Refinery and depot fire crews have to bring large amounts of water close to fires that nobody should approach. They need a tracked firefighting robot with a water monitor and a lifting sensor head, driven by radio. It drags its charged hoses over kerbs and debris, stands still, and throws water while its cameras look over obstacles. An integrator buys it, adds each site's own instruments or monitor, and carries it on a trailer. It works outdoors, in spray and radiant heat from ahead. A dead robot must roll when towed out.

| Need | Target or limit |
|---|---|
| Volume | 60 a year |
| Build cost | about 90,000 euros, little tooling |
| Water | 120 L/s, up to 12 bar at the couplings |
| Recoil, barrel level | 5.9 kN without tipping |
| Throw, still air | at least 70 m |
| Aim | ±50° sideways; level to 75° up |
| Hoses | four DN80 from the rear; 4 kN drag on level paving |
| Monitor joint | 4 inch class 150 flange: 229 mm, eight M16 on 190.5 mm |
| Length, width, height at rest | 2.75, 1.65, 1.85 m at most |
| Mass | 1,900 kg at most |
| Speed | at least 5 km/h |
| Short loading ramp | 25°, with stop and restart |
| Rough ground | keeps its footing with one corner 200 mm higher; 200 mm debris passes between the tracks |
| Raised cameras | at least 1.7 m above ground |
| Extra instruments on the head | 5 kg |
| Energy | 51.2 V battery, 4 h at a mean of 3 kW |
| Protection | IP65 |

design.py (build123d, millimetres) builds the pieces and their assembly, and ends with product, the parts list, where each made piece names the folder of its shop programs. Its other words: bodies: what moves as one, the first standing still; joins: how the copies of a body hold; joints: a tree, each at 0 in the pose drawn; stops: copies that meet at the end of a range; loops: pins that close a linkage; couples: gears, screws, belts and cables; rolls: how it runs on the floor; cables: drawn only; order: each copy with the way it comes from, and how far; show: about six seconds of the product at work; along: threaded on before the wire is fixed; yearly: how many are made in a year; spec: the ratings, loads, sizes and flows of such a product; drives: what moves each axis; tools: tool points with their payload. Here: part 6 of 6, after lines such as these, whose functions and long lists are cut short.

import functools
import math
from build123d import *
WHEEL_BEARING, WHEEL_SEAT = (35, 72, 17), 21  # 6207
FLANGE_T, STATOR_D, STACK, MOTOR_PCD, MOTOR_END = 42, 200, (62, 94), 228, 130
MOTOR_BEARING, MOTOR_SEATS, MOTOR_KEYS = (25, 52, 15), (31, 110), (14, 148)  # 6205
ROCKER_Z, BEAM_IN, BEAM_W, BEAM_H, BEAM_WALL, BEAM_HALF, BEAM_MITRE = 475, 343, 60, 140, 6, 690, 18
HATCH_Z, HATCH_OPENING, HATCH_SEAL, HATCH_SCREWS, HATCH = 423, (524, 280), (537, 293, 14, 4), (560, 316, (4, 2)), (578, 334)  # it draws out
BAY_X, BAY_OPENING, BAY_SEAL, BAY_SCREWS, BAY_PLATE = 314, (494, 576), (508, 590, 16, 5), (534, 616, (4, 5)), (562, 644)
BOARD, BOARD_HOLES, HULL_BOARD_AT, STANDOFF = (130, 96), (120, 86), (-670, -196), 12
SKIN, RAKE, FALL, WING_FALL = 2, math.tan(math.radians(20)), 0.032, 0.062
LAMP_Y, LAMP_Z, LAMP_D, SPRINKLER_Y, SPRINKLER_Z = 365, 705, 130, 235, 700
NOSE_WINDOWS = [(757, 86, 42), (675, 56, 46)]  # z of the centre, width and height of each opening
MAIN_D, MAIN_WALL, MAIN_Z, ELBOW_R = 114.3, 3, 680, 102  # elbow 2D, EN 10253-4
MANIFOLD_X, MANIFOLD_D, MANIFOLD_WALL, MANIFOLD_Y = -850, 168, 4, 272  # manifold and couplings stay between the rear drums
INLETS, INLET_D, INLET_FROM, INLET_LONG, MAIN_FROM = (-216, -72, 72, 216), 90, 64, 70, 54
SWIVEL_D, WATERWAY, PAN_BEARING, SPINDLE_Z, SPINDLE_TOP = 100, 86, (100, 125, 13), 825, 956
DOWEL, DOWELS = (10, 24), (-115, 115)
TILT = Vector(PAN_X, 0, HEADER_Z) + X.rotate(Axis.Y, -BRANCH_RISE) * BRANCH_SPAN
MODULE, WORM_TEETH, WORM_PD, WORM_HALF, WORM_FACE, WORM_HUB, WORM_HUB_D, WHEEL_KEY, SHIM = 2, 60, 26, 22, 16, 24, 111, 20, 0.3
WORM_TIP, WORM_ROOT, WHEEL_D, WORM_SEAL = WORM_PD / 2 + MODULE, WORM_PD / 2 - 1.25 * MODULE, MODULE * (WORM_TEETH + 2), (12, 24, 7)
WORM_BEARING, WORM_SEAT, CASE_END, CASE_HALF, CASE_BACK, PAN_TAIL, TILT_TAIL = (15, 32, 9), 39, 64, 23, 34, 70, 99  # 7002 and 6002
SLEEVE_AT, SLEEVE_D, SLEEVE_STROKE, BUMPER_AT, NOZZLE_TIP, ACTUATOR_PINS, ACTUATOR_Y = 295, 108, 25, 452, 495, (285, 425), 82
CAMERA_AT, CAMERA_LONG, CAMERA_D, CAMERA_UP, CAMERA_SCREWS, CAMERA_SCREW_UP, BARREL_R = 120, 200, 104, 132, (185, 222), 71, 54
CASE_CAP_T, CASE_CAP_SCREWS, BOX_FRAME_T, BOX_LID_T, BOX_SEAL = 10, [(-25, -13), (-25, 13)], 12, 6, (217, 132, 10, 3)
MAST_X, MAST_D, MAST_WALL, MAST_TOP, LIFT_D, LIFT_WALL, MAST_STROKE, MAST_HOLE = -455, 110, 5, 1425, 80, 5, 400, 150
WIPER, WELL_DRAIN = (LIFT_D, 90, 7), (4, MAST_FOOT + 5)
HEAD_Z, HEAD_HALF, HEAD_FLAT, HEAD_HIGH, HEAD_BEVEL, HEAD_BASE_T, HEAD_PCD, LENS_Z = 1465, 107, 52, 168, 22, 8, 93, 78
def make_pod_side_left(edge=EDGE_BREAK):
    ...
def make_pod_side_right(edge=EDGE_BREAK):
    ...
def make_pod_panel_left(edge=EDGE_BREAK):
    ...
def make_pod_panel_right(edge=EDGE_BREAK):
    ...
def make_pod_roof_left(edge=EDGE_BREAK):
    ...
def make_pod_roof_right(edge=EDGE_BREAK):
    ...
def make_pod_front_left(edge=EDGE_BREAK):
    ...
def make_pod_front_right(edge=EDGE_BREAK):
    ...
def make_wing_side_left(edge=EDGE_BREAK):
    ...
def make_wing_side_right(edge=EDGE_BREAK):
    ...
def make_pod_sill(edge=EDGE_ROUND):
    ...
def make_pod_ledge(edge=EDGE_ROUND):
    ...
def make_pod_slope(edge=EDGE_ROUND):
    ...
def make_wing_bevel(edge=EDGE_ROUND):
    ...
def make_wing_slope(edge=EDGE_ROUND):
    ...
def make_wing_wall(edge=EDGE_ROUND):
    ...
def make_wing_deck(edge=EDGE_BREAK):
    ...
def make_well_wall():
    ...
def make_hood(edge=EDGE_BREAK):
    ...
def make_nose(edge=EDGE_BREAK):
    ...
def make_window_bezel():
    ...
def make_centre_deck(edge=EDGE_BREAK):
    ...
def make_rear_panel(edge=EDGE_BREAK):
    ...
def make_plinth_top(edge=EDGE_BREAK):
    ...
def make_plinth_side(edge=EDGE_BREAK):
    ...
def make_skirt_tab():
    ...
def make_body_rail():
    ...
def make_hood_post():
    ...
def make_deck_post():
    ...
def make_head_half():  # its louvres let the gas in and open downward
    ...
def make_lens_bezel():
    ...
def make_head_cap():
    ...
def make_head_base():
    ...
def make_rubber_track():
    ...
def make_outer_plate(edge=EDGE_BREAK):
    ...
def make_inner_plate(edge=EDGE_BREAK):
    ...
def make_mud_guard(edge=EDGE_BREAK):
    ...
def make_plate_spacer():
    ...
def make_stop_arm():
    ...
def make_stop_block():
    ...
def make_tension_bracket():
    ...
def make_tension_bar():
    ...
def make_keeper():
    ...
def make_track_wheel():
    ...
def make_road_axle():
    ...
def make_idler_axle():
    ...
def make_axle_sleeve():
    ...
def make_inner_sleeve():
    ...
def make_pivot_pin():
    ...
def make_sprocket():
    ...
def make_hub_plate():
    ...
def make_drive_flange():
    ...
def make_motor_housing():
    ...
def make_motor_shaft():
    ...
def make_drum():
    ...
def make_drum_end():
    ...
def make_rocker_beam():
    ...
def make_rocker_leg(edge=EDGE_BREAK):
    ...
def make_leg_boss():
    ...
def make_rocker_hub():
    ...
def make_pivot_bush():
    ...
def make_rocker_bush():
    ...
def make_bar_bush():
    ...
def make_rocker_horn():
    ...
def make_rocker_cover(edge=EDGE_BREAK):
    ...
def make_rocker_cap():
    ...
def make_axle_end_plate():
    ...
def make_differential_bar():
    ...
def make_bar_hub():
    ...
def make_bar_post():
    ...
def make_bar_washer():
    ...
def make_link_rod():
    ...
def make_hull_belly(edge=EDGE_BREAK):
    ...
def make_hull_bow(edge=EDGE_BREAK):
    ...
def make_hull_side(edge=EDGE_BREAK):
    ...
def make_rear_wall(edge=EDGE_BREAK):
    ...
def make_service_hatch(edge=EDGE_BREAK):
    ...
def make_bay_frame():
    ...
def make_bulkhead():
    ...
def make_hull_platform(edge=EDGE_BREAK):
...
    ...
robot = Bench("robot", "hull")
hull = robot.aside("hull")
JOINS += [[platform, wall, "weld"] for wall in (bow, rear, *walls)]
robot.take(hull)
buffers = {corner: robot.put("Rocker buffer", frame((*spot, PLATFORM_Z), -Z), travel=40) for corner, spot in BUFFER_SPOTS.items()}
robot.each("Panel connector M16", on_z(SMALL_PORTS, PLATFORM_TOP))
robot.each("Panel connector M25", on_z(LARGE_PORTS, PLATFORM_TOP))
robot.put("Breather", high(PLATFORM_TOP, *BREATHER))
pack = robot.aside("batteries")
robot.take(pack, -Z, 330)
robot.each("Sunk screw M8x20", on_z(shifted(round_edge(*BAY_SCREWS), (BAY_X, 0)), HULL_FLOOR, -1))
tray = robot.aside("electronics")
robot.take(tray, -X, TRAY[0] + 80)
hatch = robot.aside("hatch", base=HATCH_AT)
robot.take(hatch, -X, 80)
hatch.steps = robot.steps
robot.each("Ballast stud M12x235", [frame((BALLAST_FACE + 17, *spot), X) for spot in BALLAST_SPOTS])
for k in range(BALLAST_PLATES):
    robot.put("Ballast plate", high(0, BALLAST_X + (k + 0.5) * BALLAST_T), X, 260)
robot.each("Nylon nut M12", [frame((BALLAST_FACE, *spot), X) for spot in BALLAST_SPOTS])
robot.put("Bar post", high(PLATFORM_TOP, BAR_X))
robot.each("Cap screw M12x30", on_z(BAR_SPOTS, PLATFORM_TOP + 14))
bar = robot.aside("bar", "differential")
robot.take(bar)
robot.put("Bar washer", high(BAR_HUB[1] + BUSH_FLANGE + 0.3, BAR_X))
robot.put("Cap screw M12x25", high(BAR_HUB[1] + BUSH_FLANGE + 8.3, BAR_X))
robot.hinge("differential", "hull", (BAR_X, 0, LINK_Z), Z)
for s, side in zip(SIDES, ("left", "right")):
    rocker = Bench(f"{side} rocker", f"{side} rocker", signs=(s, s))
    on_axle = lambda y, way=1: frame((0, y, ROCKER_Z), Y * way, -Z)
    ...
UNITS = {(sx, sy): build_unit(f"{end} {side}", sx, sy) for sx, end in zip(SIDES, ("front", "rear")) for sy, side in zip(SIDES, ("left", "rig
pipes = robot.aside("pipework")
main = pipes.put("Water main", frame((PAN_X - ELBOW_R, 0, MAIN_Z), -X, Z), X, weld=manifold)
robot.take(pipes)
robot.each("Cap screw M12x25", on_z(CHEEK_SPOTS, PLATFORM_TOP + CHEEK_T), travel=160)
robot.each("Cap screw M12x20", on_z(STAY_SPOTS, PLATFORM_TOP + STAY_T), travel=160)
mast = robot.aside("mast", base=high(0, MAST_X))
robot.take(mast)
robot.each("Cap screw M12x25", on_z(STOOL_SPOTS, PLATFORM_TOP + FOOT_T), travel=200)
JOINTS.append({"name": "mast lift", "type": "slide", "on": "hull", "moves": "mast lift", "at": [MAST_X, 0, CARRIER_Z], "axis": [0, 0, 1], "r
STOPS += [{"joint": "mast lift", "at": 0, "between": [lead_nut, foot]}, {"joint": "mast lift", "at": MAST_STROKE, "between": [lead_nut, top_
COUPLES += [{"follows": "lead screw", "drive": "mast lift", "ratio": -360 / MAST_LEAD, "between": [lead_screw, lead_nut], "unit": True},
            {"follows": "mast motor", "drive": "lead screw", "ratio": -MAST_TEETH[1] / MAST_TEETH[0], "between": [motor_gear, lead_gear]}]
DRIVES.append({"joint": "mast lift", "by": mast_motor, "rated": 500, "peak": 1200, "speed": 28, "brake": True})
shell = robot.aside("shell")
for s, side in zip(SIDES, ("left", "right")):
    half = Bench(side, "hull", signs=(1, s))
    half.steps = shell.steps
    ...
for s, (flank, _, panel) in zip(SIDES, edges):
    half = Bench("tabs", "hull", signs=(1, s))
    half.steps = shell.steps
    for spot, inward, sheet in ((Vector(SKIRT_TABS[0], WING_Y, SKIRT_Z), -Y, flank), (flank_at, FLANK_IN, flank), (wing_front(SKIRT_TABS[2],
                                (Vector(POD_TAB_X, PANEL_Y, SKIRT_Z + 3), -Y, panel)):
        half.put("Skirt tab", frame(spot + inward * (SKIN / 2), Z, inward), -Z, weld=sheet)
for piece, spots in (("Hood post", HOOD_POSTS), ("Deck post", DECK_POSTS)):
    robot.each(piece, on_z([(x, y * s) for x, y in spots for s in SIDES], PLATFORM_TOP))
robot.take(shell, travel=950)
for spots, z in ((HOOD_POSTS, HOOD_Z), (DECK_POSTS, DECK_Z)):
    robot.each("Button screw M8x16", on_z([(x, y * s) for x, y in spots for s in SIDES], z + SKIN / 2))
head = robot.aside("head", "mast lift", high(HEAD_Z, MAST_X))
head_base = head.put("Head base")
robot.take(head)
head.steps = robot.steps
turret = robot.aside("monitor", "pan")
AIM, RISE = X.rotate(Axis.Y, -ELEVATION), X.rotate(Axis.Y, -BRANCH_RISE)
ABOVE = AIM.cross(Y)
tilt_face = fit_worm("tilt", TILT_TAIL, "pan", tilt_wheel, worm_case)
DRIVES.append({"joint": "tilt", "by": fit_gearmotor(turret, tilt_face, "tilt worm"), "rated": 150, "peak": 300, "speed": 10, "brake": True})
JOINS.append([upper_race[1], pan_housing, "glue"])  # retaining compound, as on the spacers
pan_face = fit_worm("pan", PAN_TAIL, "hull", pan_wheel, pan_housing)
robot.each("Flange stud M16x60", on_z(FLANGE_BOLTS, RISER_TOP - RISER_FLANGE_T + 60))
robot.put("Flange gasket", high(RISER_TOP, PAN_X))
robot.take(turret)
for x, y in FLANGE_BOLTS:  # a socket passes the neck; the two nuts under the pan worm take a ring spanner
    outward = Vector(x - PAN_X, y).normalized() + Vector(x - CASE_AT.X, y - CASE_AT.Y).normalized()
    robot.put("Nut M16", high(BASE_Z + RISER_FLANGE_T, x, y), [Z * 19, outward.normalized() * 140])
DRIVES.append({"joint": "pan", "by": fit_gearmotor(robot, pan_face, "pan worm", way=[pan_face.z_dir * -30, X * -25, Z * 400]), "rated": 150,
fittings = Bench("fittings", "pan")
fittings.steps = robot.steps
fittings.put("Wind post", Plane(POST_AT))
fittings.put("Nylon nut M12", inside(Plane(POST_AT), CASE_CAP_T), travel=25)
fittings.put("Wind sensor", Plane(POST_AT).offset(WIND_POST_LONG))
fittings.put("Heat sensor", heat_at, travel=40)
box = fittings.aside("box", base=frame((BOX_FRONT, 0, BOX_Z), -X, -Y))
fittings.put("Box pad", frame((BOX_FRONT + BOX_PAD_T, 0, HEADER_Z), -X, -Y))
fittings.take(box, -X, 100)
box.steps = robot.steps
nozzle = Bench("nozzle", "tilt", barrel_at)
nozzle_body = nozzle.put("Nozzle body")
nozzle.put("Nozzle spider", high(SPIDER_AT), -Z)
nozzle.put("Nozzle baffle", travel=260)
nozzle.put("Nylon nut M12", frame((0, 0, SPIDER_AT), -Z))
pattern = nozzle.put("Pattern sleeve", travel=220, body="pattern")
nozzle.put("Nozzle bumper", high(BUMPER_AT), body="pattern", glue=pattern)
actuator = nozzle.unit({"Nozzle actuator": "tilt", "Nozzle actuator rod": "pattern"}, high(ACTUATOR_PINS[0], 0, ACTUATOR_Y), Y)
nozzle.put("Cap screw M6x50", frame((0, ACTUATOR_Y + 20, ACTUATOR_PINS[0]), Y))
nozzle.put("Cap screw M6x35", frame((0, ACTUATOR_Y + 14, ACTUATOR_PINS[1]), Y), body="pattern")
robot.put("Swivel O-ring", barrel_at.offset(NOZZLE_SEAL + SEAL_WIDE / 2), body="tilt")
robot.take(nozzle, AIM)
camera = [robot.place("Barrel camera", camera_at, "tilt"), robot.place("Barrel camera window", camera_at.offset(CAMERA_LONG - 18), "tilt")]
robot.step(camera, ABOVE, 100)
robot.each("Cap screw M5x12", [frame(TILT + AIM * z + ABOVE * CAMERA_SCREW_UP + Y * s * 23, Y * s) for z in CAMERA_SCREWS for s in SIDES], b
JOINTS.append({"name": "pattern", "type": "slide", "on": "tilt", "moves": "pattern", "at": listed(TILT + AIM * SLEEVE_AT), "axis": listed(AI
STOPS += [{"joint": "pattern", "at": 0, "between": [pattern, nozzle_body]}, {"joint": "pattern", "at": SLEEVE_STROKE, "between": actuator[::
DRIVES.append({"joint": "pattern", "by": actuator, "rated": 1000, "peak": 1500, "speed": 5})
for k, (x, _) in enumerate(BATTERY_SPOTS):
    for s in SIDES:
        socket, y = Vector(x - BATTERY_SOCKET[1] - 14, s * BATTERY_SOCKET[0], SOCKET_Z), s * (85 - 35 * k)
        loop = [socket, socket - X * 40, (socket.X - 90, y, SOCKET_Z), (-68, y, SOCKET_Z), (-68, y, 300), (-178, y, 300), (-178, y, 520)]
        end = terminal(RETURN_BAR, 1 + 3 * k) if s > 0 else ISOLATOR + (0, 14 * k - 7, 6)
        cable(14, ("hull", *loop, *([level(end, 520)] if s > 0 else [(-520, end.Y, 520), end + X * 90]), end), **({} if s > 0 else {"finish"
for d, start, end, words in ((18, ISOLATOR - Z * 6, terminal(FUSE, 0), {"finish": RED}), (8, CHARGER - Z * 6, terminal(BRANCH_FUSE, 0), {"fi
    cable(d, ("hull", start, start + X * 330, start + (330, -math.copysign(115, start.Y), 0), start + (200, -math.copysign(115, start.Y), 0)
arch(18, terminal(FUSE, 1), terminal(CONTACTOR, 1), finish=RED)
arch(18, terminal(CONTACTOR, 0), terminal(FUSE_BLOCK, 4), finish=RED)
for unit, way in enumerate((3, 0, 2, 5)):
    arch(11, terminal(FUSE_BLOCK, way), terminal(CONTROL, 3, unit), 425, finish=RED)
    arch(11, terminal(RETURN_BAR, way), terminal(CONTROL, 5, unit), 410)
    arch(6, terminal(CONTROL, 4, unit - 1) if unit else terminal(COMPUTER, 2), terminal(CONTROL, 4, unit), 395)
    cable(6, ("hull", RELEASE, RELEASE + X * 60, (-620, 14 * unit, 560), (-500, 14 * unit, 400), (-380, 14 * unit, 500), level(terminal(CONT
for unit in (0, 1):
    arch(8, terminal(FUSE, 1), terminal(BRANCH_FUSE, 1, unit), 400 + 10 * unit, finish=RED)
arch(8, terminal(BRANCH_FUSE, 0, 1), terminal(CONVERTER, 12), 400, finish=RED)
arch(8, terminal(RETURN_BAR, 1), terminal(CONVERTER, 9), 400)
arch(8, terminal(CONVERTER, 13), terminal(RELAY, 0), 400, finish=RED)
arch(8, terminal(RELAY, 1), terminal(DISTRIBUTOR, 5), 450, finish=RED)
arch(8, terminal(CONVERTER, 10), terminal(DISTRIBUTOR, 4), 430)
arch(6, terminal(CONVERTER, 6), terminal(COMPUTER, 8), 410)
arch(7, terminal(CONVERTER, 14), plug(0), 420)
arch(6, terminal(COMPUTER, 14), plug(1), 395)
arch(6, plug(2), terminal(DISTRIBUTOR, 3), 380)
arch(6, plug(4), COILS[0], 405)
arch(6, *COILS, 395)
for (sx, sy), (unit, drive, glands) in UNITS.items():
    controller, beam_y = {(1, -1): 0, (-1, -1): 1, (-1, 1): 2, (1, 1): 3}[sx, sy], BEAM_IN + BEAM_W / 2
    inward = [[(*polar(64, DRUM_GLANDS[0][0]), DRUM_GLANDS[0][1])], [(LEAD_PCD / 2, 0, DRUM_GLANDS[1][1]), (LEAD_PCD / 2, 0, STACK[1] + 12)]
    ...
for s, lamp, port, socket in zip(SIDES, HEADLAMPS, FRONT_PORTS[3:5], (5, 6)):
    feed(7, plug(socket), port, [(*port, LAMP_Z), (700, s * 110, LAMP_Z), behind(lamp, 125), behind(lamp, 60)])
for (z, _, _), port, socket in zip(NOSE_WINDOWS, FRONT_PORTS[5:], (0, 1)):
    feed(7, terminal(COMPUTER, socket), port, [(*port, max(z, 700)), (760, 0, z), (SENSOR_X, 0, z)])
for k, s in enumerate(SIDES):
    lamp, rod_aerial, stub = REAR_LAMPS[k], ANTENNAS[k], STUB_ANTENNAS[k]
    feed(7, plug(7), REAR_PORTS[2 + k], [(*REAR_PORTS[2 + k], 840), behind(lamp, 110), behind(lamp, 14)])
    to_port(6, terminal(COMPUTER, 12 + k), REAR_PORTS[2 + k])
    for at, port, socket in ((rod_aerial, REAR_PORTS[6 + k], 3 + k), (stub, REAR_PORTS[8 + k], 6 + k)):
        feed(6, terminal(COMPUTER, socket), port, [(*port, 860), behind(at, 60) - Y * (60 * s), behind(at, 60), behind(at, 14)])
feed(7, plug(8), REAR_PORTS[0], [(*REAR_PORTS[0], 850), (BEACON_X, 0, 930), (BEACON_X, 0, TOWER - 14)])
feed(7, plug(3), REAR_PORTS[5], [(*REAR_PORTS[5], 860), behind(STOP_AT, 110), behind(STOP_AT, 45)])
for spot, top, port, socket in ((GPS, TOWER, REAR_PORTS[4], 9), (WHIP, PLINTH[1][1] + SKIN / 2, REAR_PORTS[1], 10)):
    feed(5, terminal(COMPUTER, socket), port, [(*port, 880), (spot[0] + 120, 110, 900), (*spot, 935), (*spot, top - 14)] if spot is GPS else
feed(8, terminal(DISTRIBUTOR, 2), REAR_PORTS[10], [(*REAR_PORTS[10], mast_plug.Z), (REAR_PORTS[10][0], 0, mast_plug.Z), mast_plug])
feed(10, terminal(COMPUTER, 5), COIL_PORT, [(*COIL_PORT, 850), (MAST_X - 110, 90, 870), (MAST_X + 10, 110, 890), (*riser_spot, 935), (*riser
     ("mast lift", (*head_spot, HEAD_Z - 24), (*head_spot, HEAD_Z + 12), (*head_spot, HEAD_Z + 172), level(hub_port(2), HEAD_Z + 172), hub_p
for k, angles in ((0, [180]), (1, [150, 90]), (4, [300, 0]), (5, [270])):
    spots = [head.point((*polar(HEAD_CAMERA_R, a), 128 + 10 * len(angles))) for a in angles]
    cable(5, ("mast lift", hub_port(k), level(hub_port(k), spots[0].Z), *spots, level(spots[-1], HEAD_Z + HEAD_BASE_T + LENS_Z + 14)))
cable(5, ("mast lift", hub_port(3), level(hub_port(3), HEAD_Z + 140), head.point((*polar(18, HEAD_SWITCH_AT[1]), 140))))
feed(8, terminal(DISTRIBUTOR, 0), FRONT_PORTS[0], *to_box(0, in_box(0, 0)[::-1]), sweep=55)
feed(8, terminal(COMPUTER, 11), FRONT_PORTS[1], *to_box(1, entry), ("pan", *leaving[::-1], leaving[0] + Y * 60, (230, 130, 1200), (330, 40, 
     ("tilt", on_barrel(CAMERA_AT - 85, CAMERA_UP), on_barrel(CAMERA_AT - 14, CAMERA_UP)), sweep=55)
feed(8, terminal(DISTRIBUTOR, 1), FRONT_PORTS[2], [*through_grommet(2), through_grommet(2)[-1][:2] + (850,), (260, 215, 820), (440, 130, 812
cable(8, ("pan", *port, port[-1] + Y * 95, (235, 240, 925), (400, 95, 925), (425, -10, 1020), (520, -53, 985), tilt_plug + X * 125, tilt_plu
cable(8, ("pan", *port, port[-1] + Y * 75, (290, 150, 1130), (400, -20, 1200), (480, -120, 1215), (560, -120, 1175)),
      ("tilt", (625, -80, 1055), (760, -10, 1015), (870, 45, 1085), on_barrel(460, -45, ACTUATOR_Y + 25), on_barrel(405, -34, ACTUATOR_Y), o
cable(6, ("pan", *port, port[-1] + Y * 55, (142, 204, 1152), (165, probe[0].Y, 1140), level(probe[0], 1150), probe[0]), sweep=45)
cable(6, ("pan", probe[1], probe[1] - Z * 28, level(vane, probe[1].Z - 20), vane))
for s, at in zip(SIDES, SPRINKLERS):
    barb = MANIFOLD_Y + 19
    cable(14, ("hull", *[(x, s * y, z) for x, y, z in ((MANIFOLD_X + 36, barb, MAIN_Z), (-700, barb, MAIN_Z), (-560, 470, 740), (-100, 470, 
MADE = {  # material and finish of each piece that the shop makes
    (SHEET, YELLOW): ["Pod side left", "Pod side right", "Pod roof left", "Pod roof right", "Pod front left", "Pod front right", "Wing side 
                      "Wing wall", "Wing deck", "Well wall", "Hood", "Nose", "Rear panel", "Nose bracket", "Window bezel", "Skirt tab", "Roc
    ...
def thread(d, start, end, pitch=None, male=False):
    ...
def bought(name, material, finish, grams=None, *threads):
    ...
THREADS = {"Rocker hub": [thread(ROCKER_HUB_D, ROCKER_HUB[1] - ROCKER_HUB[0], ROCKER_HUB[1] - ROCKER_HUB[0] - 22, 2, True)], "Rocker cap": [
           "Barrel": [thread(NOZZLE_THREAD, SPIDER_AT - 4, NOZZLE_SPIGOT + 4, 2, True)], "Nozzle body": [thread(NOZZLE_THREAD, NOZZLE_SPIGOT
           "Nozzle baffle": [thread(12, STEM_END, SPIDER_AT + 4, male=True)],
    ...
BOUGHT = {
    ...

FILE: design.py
    "Standoff": bought("male-female hexagon standoff M3 x 12 + 6, 5.5 across flats, brass", "brass", "brass", 2.67, thread(3, -0.75, -6, male=True), thread(3, STANDOFF, STANDOFF - 6)),
    "Weld standoff": bought("capacitor-discharge weld stud ISO 13918 IT, 5 x 10, tapped M3", "mild steel", "copper", 1.4, thread(3, STANDOFF - SKIN, STANDOFF - SKIN - 6)),
    "End washer": bought("shaft end washer 5.3 x 28 x 3", "steel", "zinc steel"),
    "Flange nut M16": bought("serrated flange nut DIN 6923 M16", "steel", "zinc steel", None, thread(16, 0, 16)),
    "Flange stud M16x60": {"bought": "ROD M16x60", "finish": "zinc steel"},
    "Ballast stud M12x235": {"bought": "ROD M12x235", "finish": "zinc steel"},
    "Nut M16, thread lock": {"bought": "ISO4032 M16", "finish": "zinc steel"},
    "Lock nut M12": {"bought": "ISO4032 M12"},
    "Nylon nut M4": {"bought": "ISO10511 M4", "finish": "stainless steel"},
    "Nylon nut M6": {"bought": "ISO7040 M6", "finish": "stainless steel"},
    "Nylon nut M12": {"bought": "ISO7040 M12", "finish": "stainless steel"},
    "Jam nut M20": bought("thin nut ISO 8675 M20 x 1.5", "steel", "zinc steel", None, thread(20, 0, 10, 1.5)),
    "Thin nut M8, thread lock": {"bought": "ISO4035 M8"},
    "Panel nut M16, thread lock": bought("panel nut M16 x 1.5", "brass", "nickel", None, thread(16, 0, 5, 1.5)),
    "Panel nut M22, thread lock": bought("panel nut M22 x 1.5", "brass", "nickel", None, thread(22, 0, 5, 1.5)),
    "Guide screw M8x16, thread lock": bought("set screw with dog point ISO 4028 M8 x 16", "stainless steel", "stainless steel", None, thread(8, 0, -12, male=True)),
    "Cover screw M10x16, thread lock": {"bought": "ISO7380 M10x16", "finish": "black zinc steel"},
}
STANDARDS = {"Cap screw": "ISO4762", "Button screw": "ISO7380", "Sunk screw": "ISO10642", "Hex bolt": "ISO4017", "Set screw": "ISO4026"}
PIECES = {name: {"folder": name.lower().replace(" ", "_"), "material": material, "finish": finish, **({"threads": THREADS[name]} if name in THREADS else {})}
          for (material, finish), names in MADE.items() for name in names}
PIECES |= BOUGHT | {name: {"bought": name.split(",")[0].replace(kind, standard), "finish": "zinc steel"} for name in PLACES for kind, standard in STANDARDS.items() if name.startswith(kind)}


def copies(name, piece):
    return [at * piece for at in PLACES[name]]


if __name__ == "__main__":
    assembly = Compound(children=[
        *copies("Hull belly", make_hull_belly()),  # Hull belly
        *copies("Bay frame", make_bay_frame()),  # Bay frame
        *copies("Hull bow", make_hull_bow()),  # Hull bow
        *copies("Bulkhead", make_bulkhead()),  # Bulkhead
        *copies("Floor rail", make_floor_rail()),  # Floor rail
        *copies("Tray guide", make_tray_guide()),  # Tray guide
        *copies("Rear wall", make_rear_wall()),  # Rear wall
        *copies("Hull side", make_hull_side()),  # Hull side
        *copies("Rocker axle", make_rocker_axle()),  # Rocker axle
        *copies("Hull platform", make_hull_platform()),  # Hull platform
        *copies("Blind socket", make_blind_socket()),  # Blind socket
        *copies("Tow eye", make_tow_eye()),  # Tow eye
        *copies("Ballast plate", make_ballast_plate()),  # Ballast plate
        *copies("Ballast stud M12x235", make_stud(12, 235)),  # Ballast stud M12x235
        *copies("Rocker buffer", make_rocker_buffer()),  # Rocker buffer
        *copies("Panel connector M16", make_panel_connector(16)),  # Panel connector M16
        *copies("Panel connector M25", make_panel_connector(25)),  # Panel connector M25
        *copies("Gland M16", make_gland(16)),  # Gland M16
        *copies("Gland M25", make_gland(25)),  # Gland M25
        *copies("Breather", make_plug()),  # Breather
        *copies("Electronics tray", make_electronics_tray()),  # Electronics tray
        *copies("Standoff", make_hexagon_standoff_male_standoff()),  # Standoff
        *copies("Controller board", make_controller_board()),  # Controller board
        *copies("Cap screw M3x6, thread lock", make_cap_screw(3, 6)),  # Cap screw M3x6, thread lock
        *copies("Motor controller", make_electric_unit("Motor controller")),  # Motor controller
        *copies("Main contactor", make_electric_unit("Main contactor")),  # Main contactor
        *copies("Main fuse", make_electric_unit("Main fuse")),  # Main fuse
        *copies("Branch fuse", make_electric_unit("Branch fuse")),  # Branch fuse
        *copies("Converter", make_electric_unit("Converter")),  # Converter
        *copies("Radio computer", make_electric_unit("Radio computer")),  # Radio computer
        *copies("Fuse block", make_electric_unit("Fuse block")),  # Fuse block
        *copies("Return bar", make_electric_unit("Return bar")),  # Return bar
        *copies("Drive relay", make_electric_unit("Drive relay")),  # Drive relay
        *copies("Bus distributor", make_electric_unit("Bus distributor")),  # Bus distributor
        *copies("Cap screw M5x12, thread lock", make_cap_screw(5, 12)),  # Cap screw M5x12, thread lock
        *copies("Battery plate", make_battery_plate()),  # Battery plate
        *copies("Battery bearer", make_battery_bearer()),  # Battery bearer
        *copies("Bay seal", make_cord_ring(*BAY_SEAL)),  # Bay seal
        *copies("Sunk screw M8x20, thread lock", make_sunk_screw(8, 20)),  # Sunk screw M8x20, thread lock
        *copies("Battery", make_battery()),  # Battery
        *copies("Service hatch", make_service_hatch()),  # Service hatch
        *copies("Hatch seal", make_cord_ring(*HATCH_SEAL)),  # Hatch seal
        *copies("Main isolator", make_wall_unit(64, 48)),  # Main isolator
        *copies("Charging socket", make_wall_unit(52, 40)),  # Charging socket
        *copies("Brake release socket", make_wall_unit(44, 30)),  # Brake release socket
        *copies("Bonded seal M6", make_ring(6.7, 11, 1)),  # Bonded seal M6
        *copies("Cap screw M6x25, thread lock", make_cap_screw(6, 25)),  # Cap screw M6x25, thread lock
        *copies("Cap screw M6x20, thread lock", make_cap_screw(6, 20)),  # Cap screw M6x20, thread lock
        *copies("Bar post", make_bar_post()),  # Bar post
        *copies("Cap screw M12x30, thread lock", make_cap_screw(12, 30)),  # Cap screw M12x30, thread lock
        *copies("Differential bar", make_differential_bar()),  # Differential bar
        *copies("Bar hub", make_bar_hub()),  # Bar hub
        *copies("Bar bush", make_bar_bush()),  # Bar bush
        *copies("Bar washer", make_bar_washer()),  # Bar washer
        *copies("Cap screw M12x25, thread lock", make_cap_screw(12, 25)),  # Cap screw M12x25, thread lock
        *copies("Rocker beam", make_rocker_beam()),  # Rocker beam
        *copies("Rocker hub", make_rocker_hub()),  # Rocker hub
        *copies("Rocker horn", make_rocker_horn()),  # Rocker horn
        *copies("Rocker leg", make_rocker_leg()),  # Rocker leg
        *copies("Leg boss", make_leg_boss()),  # Leg boss
        *copies("Stop arm", make_stop_arm()),  # Stop arm
        *copies("Grease nipple", make_grease_nipple_nipple()),  # Grease nipple
        *copies("Rocker bush", make_rocker_bush()),  # Rocker bush
        *copies("Pivot bush", make_pivot_bush()),  # Pivot bush
        *copies("Axle end plate", make_axle_end_plate()),  # Axle end plate
        *copies("Cap screw M10x30, thread lock", make_cap_screw(10, 30)),  # Cap screw M10x30, thread lock
        *copies("Rocker cover", make_rocker_cover()),  # Rocker cover
        *copies("Cover screw M10x16, thread lock", make_button_screw(10, 16)),  # Cover screw M10x16, thread lock
        *copies("Rocker cap", make_rocker_cap()),  # Rocker cap
        *copies("Link rod", make_link_rod()),  # Link rod
        *copies("Jam nut M20", make_nut(20, 30, 10)),  # Jam nut M20
        *copies("Rod end", make_rod_end_body()),  # Rod end
        *copies("Rod end ball", make_rod_end_ball()),  # Rod end ball
        *copies("Cap screw M20x45, thread lock", make_cap_screw(20, 45)),  # Cap screw M20x45, thread lock
        *copies("Inner plate", make_inner_plate()),  # Inner plate
        *copies("Mud guard", make_mud_guard()),  # Mud guard
        *copies("Plate spacer", make_plate_spacer()),  # Plate spacer
        *copies("Tension bracket", make_tension_bracket()),  # Tension bracket
        *copies("Stop block", make_stop_block()),  # Stop block
        *copies("Reducer input", make_reducer_input()),  # Reducer input
        *copies("Reducer output", make_reducer_output()),  # Reducer output
        *copies("Reducer housing", make_reducer_housing()),  # Reducer housing
        *copies("Drive flange", make_drive_flange()),  # Drive flange
        *copies("Pilot O-ring", make_o_ring(149, 3)),  # Pilot O-ring
        *copies("Bearing 6205 inner ring", make_inner_ring(*MOTOR_BEARING)),  # Bearing 6205 inner ring
        *copies("Bearing 6205 outer ring", make_outer_ring(*MOTOR_BEARING)),  # Bearing 6205 outer ring
        *copies("Motor shaft", make_motor_shaft()),  # Motor shaft
        *copies("Motor rotor", make_ring(50, 118, STACK[1] - STACK[0])),  # Motor rotor
        *copies("Motor housing", make_motor_housing()),  # Motor housing
        *copies("Wave washer", make_wave_washer()),  # Wave washer
        *copies("Motor stator", make_stator()),  # Motor stator
        *copies("Cap screw M8x20, thread lock", make_cap_screw(8, 20)),  # Cap screw M8x20, thread lock
        *copies("Key 16", make_key(16)),  # Key 16
        *copies("Brake", make_brake_body()),  # Brake
        *copies("Brake disc", make_brake_disc()),  # Brake disc
        *copies("Circlip 20", make_circlip(19, 2.6, 1.2)),  # Circlip 20
        *copies("Cap screw M6x70, thread lock", make_cap_screw(6, 70)),  # Cap screw M6x70, thread lock
        *copies("Encoder reader", make_encoder_reader()),  # Encoder reader
        *copies("Encoder ring", make_encoder_ring()),  # Encoder ring
        *copies("Cap screw M3x16, thread lock", make_cap_screw(3, 16)),  # Cap screw M3x16, thread lock
        *copies("Drum O-ring", make_o_ring(269, 3)),  # Drum O-ring
        *copies("Drum", make_drum()),  # Drum
        *copies("Drum end", make_drum_end()),  # Drum end
        *copies("Button screw M8x20, thread lock", make_button_screw(8, 20)),  # Button screw M8x20, thread lock
        *copies("Cap screw M10x45, thread lock", make_cap_screw(10, 45)),  # Cap screw M10x45, thread lock
        *copies("Sprocket", make_sprocket()),  # Sprocket
        *copies("Hub plate", make_hub_plate()),  # Hub plate
        *copies("Cap screw M12x40, thread lock", make_cap_screw(12, 40)),  # Cap screw M12x40, thread lock
        *copies("Track wheel", make_track_wheel()),  # Track wheel
        *copies("Bearing 6207 inner ring", make_inner_ring(*WHEEL_BEARING)),  # Bearing 6207 inner ring
        *copies("Bearing 6207 outer ring", make_outer_ring(*WHEEL_BEARING)),  # Bearing 6207 outer ring
        *copies("Idler axle", make_idler_axle()),  # Idler axle
        *copies("Axle sleeve", make_axle_sleeve()),  # Axle sleeve
        *copies("Inner sleeve", make_inner_sleeve()),  # Inner sleeve
        *copies("Road axle", make_road_axle()),  # Road axle
        *copies("Outer plate", make_outer_plate()),  # Outer plate
        *copies("Flange nut M16", make_nut(16, 24, 16, 34)),  # Flange nut M16
        *copies("Keeper", make_keeper()),  # Keeper
        *copies("Cap screw M10x20, thread lock", make_cap_screw(10, 20)),  # Cap screw M10x20, thread lock
        *copies("Lock nut M12", make_nut(12, 18, 10.8)),  # Lock nut M12
        *copies("Tension bar", make_tension_bar()),  # Tension bar
        *copies("Button screw M6x16, thread lock", make_button_screw(6, 16)),  # Button screw M6x16, thread lock
        *copies("Hex bolt M12x100", make_hex_bolt(12, 100)),  # Hex bolt M12x100
        *copies("Rubber track", make_rubber_track()),  # Rubber track
        *copies("Pivot pin", make_pivot_pin()),  # Pivot pin
        *copies("Manifold", make_manifold()),  # Manifold
        *copies("Manifold end", make_manifold_end()),  # Manifold end
        *copies("Inlet stub", make_inlet_stub()),  # Inlet stub
        *copies("Water main", make_water_main()),  # Water main
        *copies("Riser elbow", make_riser_elbow()),  # Riser elbow
        *copies("Riser flange", make_riser_flange()),  # Riser flange
        *copies("Riser cheek", make_riser_cheek()),  # Riser cheek
        *copies("Manifold stay left", make_manifold_stay_left()),  # Manifold stay left
        *copies("Manifold stay right", make_manifold_stay_right()),  # Manifold stay right
        *copies("Hose coupling", make_hose_coupling()),  # Hose coupling
        *copies("Hose barb", make_hose_barb()),  # Hose barb
        *copies("Drain plug", make_plug()),  # Drain plug
        *copies("Cap screw M12x20, thread lock", make_cap_screw(12, 20)),  # Cap screw M12x20, thread lock
        *copies("Mast stool", make_mast_stool()),  # Mast stool
        *copies("Mast foot", make_mast_foot()),  # Mast foot
        *copies("Bearing 6002 inner ring", make_inner_ring(*WORM_BEARING)),  # Bearing 6002 inner ring
        *copies("Bearing 6002 outer ring", make_outer_ring(*WORM_BEARING)),  # Bearing 6002 outer ring
        *copies("Circlip 32", make_circlip(27.3, 3.2, 1.2)),  # Circlip 32
        *copies("Nut carrier", make_nut_carrier()),  # Nut carrier
        *copies("Lift tube", make_lift_tube()),  # Lift tube
        *copies("Guide ring", make_guide_ring()),  # Guide ring
        *copies("Lead screw", make_lead_screw()),  # Lead screw
        *copies("Lead nut", make_lead_nut()),  # Lead nut
        *copies("Cap screw M5x16, thread lock", make_cap_screw(5, 16)),  # Cap screw M5x16, thread lock
        *copies("End washer", make_ring(5.3, 28, 3)),  # End washer
        *copies("Gear sleeve", make_gear_sleeve()),  # Gear sleeve
        *copies("Mast gear", make_mast_gear()),  # Mast gear
        *copies("Mast motor gear", make_mast_motor_gear()),  # Mast motor gear
        *copies("Gearmotor", make_gearmotor()),  # Gearmotor
        *copies("Gearmotor shaft", make_gearmotor_shaft()),  # Gearmotor shaft
        *copies("Mast tube", make_mast_tube()),  # Mast tube
        *copies("Mast gland", make_mast_gland()),  # Mast gland
        *copies("Mast wiper", make_lip_seal(*WIPER)),  # Mast wiper
        *copies("Mast lug", make_mast_lug()),  # Mast lug
        *copies("Button screw M6x12, thread lock", make_button_screw(6, 12)),  # Button screw M6x12, thread lock
        *copies("Guide screw M8x16, thread lock", make_guide_screw()),  # Guide screw M8x16, thread lock
        *copies("Head flange", make_head_flange()),  # Head flange
        *copies("Button screw M5x20, thread lock", make_button_screw(5, 20)),  # Button screw M5x20, thread lock
        *copies("Centre deck", make_centre_deck()),  # Centre deck
        *copies("Wing deck", make_wing_deck()),  # Wing deck
        *copies("Well wall", make_well_wall()),  # Well wall
        *copies("Hood", make_hood()),  # Hood
        *copies("Wing wall", make_wing_wall()),  # Wing wall
        *copies("Wing slope", make_wing_slope()),  # Wing slope
        *copies("Pod slope", make_pod_slope()),  # Pod slope
        *copies("Pod front left", make_pod_front_left()),  # Pod front left
        *copies("Pod roof left", make_pod_roof_left()),  # Pod roof left
        *copies("Pod ledge", make_pod_ledge()),  # Pod ledge
        *copies("Wing bevel", make_wing_bevel()),  # Wing bevel
        *copies("Wing side left", make_wing_side_left()),  # Wing side left
        *copies("Pod side left", make_pod_side_left()),  # Pod side left
        *copies("Pod sill", make_pod_sill()),  # Pod sill
        *copies("Pod panel left", make_pod_panel_left()),  # Pod panel left
        *copies("Pod front right", make_pod_front_right()),  # Pod front right
        *copies("Pod roof right", make_pod_roof_right()),  # Pod roof right
        *copies("Wing side right", make_wing_side_right()),  # Wing side right
        *copies("Pod side right", make_pod_side_right()),  # Pod side right
        *copies("Pod panel right", make_pod_panel_right()),  # Pod panel right
        *copies("Nose", make_nose()),  # Nose

        *copies("Rear panel", make_rear_panel()),  # Rear panel
        *copies("Body rail", make_body_rail()),  # Body rail
        *copies("Skirt tab", make_skirt_tab()),  # Skirt tab
        *copies("Plinth top", make_plinth_top()),  # Plinth top
        *copies("Plinth side", make_plinth_side()),  # Plinth side
        *copies("Nose bracket", make_nose_bracket()),  # Nose bracket
        *copies("Window bezel", make_window_bezel()),  # Window bezel
        *copies("Nylon nut M4", make_nut(4, 7, 5)),  # Nylon nut M4
        *copies("Nylon nut M6", make_nut(6, 10, 7)),  # Nylon nut M6
        *copies("Nose camera", make_nose_sensor(*NOSE_WINDOWS[0][1:])),  # Nose camera
        *copies("Range finder", make_nose_sensor(*NOSE_WINDOWS[1][1:])),  # Range finder
        *copies("Cap screw M4x12, thread lock", make_cap_screw(4, 12)),  # Cap screw M4x12, thread lock
        *copies("Headlamp", make_headlamp()),  # Headlamp
        *copies("Headlamp lens", make_headlamp_lens()),  # Headlamp lens
        *copies("Lamp ring nut, thread lock", make_ring(LAMP_D - 20, LAMP_D - 2, 8)),  # Lamp ring nut, thread lock
        *copies("Sprinkler", make_sprinkler()),  # Sprinkler
        *copies("Panel nut M16, thread lock", make_nut(16, 22, 5)),  # Panel nut M16, thread lock
        *copies("Rear lamp", make_rear_lamp()),  # Rear lamp
        *copies("Rod antenna", make_antenna(18, 510, 28)),  # Rod antenna
        *copies("Stub antenna", make_antenna(40, 52, 46)),  # Stub antenna
        *copies("Beacon", make_dome(120, 98)),  # Beacon
        *copies("Satellite antenna", make_dome(40, 32)),  # Satellite antenna
        *copies("Whip antenna", make_antenna(7, 112, 14, 8)),  # Whip antenna
        *copies("Thin nut M8, thread lock", make_nut(8, 13, 4)),  # Thin nut M8, thread lock
        *copies("Emergency stop button", make_stop_button()),  # Emergency stop button
        *copies("Panel nut M22, thread lock", make_nut(22, 27, 5)),  # Panel nut M22, thread lock
        *copies("Grommet", make_grommet()),  # Grommet
        *copies("Split grommet 25", make_grommet(25, BEAM_WALL, lip=2)),  # Split grommet 25
        *copies("Split grommet 32", make_grommet(32, BEAM_WALL, lip=2)),  # Split grommet 32
        *copies("Hood post", make_hood_post()),  # Hood post
        *copies("Deck post", make_deck_post()),  # Deck post
        *copies("Button screw M8x16, thread lock", make_button_screw(8, 16)),  # Button screw M8x16, thread lock
        *copies("Head base", make_head_base()),  # Head base
        *copies("Head camera", make_head_camera()),  # Head camera
        *copies("Gas detector", make_gas_detector()),  # Gas detector
        *copies("Head network hub", make_head_switch()),  # Head network hub
        *copies("Cap screw M4x16, thread lock", make_cap_screw(4, 16)),  # Cap screw M4x16, thread lock
        *copies("Head half", make_head_half()),  # Head half
        *copies("Head cap", make_head_cap()),  # Head cap
        *copies("Lens bezel", make_lens_bezel()),  # Lens bezel
        *copies("Button screw M4x10, thread lock", make_button_screw(4, 10)),  # Button screw M4x10, thread lock
        *copies("Header", make_header()),  # Header
        *copies("Pan spindle", make_pan_spindle()),  # Pan spindle
        *copies("Case bracket", make_case_bracket()),  # Case bracket
        *copies("Pan lug", make_pan_lug()),  # Pan lug
        *copies("Dowel", make_dowel(*DOWEL)),  # Dowel
        *copies("Worm case", make_worm_case()),  # Worm case
        *copies("Shim", make_ring(22, WORM_BEARING[1], SHIM)),  # Shim
        *copies("Bearing 7002 inner ring", make_inner_ring(*WORM_BEARING)),  # Bearing 7002 inner ring
        *copies("Bearing 7002 outer ring", make_outer_ring(*WORM_BEARING)),  # Bearing 7002 outer ring
        *copies("Swivel O-ring", make_o_ring(95, 3)),  # Swivel O-ring
        *copies("Tilt hub", make_tilt_hub()),  # Tilt hub
        *copies("Barrel", make_barrel()),  # Barrel
        *copies("Camera bracket", make_camera_bracket()),  # Camera bracket
        *copies("Barrel rib", make_barrel_rib()),  # Barrel rib
        *copies("Tilt lug", make_tilt_lug()),  # Tilt lug
        *copies("Gear shield", make_gear_shield()),  # Gear shield
        *copies("Shield O-ring", make_o_ring(123, 3)),  # Shield O-ring
        *copies("Key 20", make_key(WHEEL_KEY)),  # Key 20
        *copies("Worm wheel", make_worm_wheel()),  # Worm wheel
        *copies("Thrust sleeve", make_thrust_sleeve()),  # Thrust sleeve
        *copies("Branch", make_branch()),  # Branch
        *copies("Tilt bush", make_tilt_bush()),  # Tilt bush
        *copies("Cap screw M8x25, thread lock", make_cap_screw(8, 25)),  # Cap screw M8x25, thread lock
        *copies("Tie rod", make_tie_rod()),  # Tie rod
        *copies("Bonded seal M16", make_ring(16.7, 24, 1.5)),  # Bonded seal M16
        *copies("Cap nut", make_cap_nut()),  # Cap nut
        *copies("Tilt worm", make_tilt_worm()),  # Tilt worm
        *copies("Motor plate", make_motor_plate()),  # Motor plate
        *copies("Worm seal", make_lip_seal(*WORM_SEAL)),  # Worm seal
        *copies("Sunk screw M5x20, thread lock", make_sunk_screw(5, 20)),  # Sunk screw M5x20, thread lock
        *copies("Case cap", make_case_cap()),  # Case cap
        *copies("Cap screw M5x20, thread lock", make_cap_screw(5, 20)),  # Cap screw M5x20, thread lock
        *copies("Hand knob", make_hand_knob()),  # Hand knob
        *copies("Set screw M5x8, thread lock", make_set_screw(5, 8)),  # Set screw M5x8, thread lock
        *copies("Pan housing", make_pan_housing()),  # Pan housing
        *copies("Cap screw M6x10, thread lock", make_cap_screw(6, 10)),  # Cap screw M6x10, thread lock
        *copies("Dust O-ring", make_o_ring(111, 3)),  # Dust O-ring
        *copies("Bearing SX011820 inner ring", make_inner_ring(*PAN_BEARING)),  # Bearing SX011820 inner ring
        *copies("Bearing SX011820 outer ring", make_outer_ring(*PAN_BEARING)),  # Bearing SX011820 outer ring
        *copies("Circlip 100", make_circlip(96.5, 7, 3)),  # Circlip 100
        *copies("Bearing spacer", make_bearing_spacer()),  # Bearing spacer
        *copies("Monitor base", make_monitor_base()),  # Monitor base
        *copies("Pan worm", make_pan_worm()),  # Pan worm
        *copies("Flange stud M16x60", make_stud(16, 60)),  # Flange stud M16x60
        *copies("Flange gasket", make_flange_gasket()),  # Flange gasket
        *copies("Nut M16, thread lock", make_nut(16, 24, 14.8)),  # Nut M16, thread lock
        *copies("Wind post", make_wind_post()),  # Wind post
        *copies("Nylon nut M12", make_nut(12, 18, 14.4)),  # Nylon nut M12
        *copies("Wind sensor", make_wind_sensor()),  # Wind sensor
        *copies("Heat sensor", make_heat_sensor()),  # Heat sensor
        *copies("Monitor box", make_monitor_box()),  # Monitor box
        *copies("Box frame", make_box_frame()),  # Box frame
        *copies("Weld standoff", make_weld_standoff()),  # Weld standoff
        *copies("Box pad", make_box_pad()),  # Box pad
        *copies("Bonded seal M8", make_ring(8.7, 14, 1)),  # Bonded seal M8
        *copies("Box lid", make_box_lid()),  # Box lid
        *copies("Box seal", make_cord_ring(*BOX_SEAL)),  # Box seal
        *copies("Button screw M4x12, thread lock", make_button_screw(4, 12)),  # Button screw M4x12, thread lock
        *copies("Nozzle body", make_nozzle_body()),  # Nozzle body
        *copies("Nozzle spider", make_nozzle_spider()),  # Nozzle spider
        *copies("Nozzle baffle", make_nozzle_baffle()),  # Nozzle baffle
        *copies("Pattern sleeve", make_pattern_sleeve()),  # Pattern sleeve
        *copies("Nozzle bumper", make_nozzle_bumper()),  # Nozzle bumper
        *copies("Nozzle actuator", make_actuator_body()),  # Nozzle actuator
        *copies("Nozzle actuator rod", make_actuator_rod()),  # Nozzle actuator rod
        *copies("Cap screw M6x50, thread lock", make_cap_screw(6, 50)),  # Cap screw M6x50, thread lock
        *copies("Cap screw M6x35, thread lock", make_cap_screw(6, 35)),  # Cap screw M6x35, thread lock
        *copies("Barrel camera", make_barrel_camera()),  # Barrel camera
        *copies("Barrel camera window", make_pane(CAMERA_D - 24, 4)),  # Barrel camera window
    ])

product = {
    "name": "Four-track firefighting robot",
    "yearly": 60,
    "pieces": PIECES,
    "bodies": BODIES,
    "joins": JOINS,
    "joints": JOINTS,
    "stops": STOPS,
    "loops": LOOPS,
    "couples": COUPLES,
    "drives": DRIVES,
    "tools": [{"on": head_base, "at": [MAST_X, 0, HEAD_Z + LENS_Z], "payload_kg": 5}],
    "rolls": {"along": [1, 0, 0], "wheels": ROLLING, "driven_by": ROLLING[0][0]},
    # 51.2 V, 300 Ah: two batteries, each behind its own 200 A fuse -> isolator -> 355 A fuse -> contactor -> fuse block, 100 A a way -> four motor controllers, 70 A each (150 A for seconds) -> return bar.
    #   Leads for 125 C: 50 mm2 (290 A) from each battery, 95 mm2 (430 A) from isolator to fuse block, 25 mm2 (180 A) to and from each controller.
    #   Each controller feeds one track drive by three cables: motor (three cores of 10 mm2 in one sleeve), brake (24 V, 1.3 A, from its brake output), encoder and Hall sensors (5 V).
    #   Behind the main fuse, one 63 A fuse feeds the converter and one takes the charging socket, on 10 mm2.
    # 24 V, 40 A: converter -> radio computer 3 A; hull board 4 A; and, through the drive relay, the bus distributor.
    #   Bus distributor: joins the hull board's CAN to the switched 24 V, in one cable each to pan motor 7 A, mast motor 7 A (own drivers) and monitor box 7 A (tilt 4 A at its speed, nozzle 2 A).
    #   Hull board: headlamps, rear lamps and beacon on a fuse of their own. The coils of contactor and drive relay are fed through the stop button: pressed, it cuts all eight drives and the brakes close.
    #   Box board: H-bridge of the nozzle actuator, and the bus (24 V and CAN) on to the tilt motor (own driver), the heat sensor and the wind sensor.
    #   Radio computer: CAN to controllers and hull board; Ethernet with power to nose camera, barrel camera, range finder, both rear cameras and, by the coiled lead, the head's hub; coaxial leads to six aerials.
    # 24 V, 5 A, from a recovery vehicle: brake release socket -> a diode each -> the four track brakes, so that a dead robot rolls when it is towed by its rear eyes.
    "cables": CABLES,
    "order": robot.steps,
    "show": [{"move": {f"{unit.name} sprocket": 200 for unit, _, _ in UNITS.values()}, "seconds": 1.5}, {"move": {"mast lift": MAST_STROKE, "pan": -45}, "seconds": 1.5}, {"light": True, "seconds": 0.3},
             {"move": {"tilt": 35, "pattern": SLEEVE_STROKE}, "seconds": 1.2}, {"move": {"pan": 45, "tilt": -10}, "seconds": 1.5}],
    # Of 12 bar at the couplings the waterway takes 5.9, and 120 L/s leave the nozzle at 36 m/s and push back with 4.3 kN; the load given is the recoil of 120 L/s at the full 12 bar.
    "spec": {"grams": 1774000, "size": [2450, None, 1655], "volts": 51.2, "watts": 3000, "ip": 65, "run_hours": 4, "use": "vehicle, outdoor, wet",
             "loads": [{"on": nozzle_body, "newtons": 5900, "way": listed(-AIM), "at": listed(TILT + AIM * BUMPER_AT)}, {"in": main, "bar": 12}],
             "flows": [{"of": "water", "bar": 12, "in": [MANIFOLD_X - INLET_FROM - INLET_LONG, y, MAIN_Z], "out": listed(TILT + AIM * 440 + ABOVE * 30)} for y in INLETS[:1]]},
}
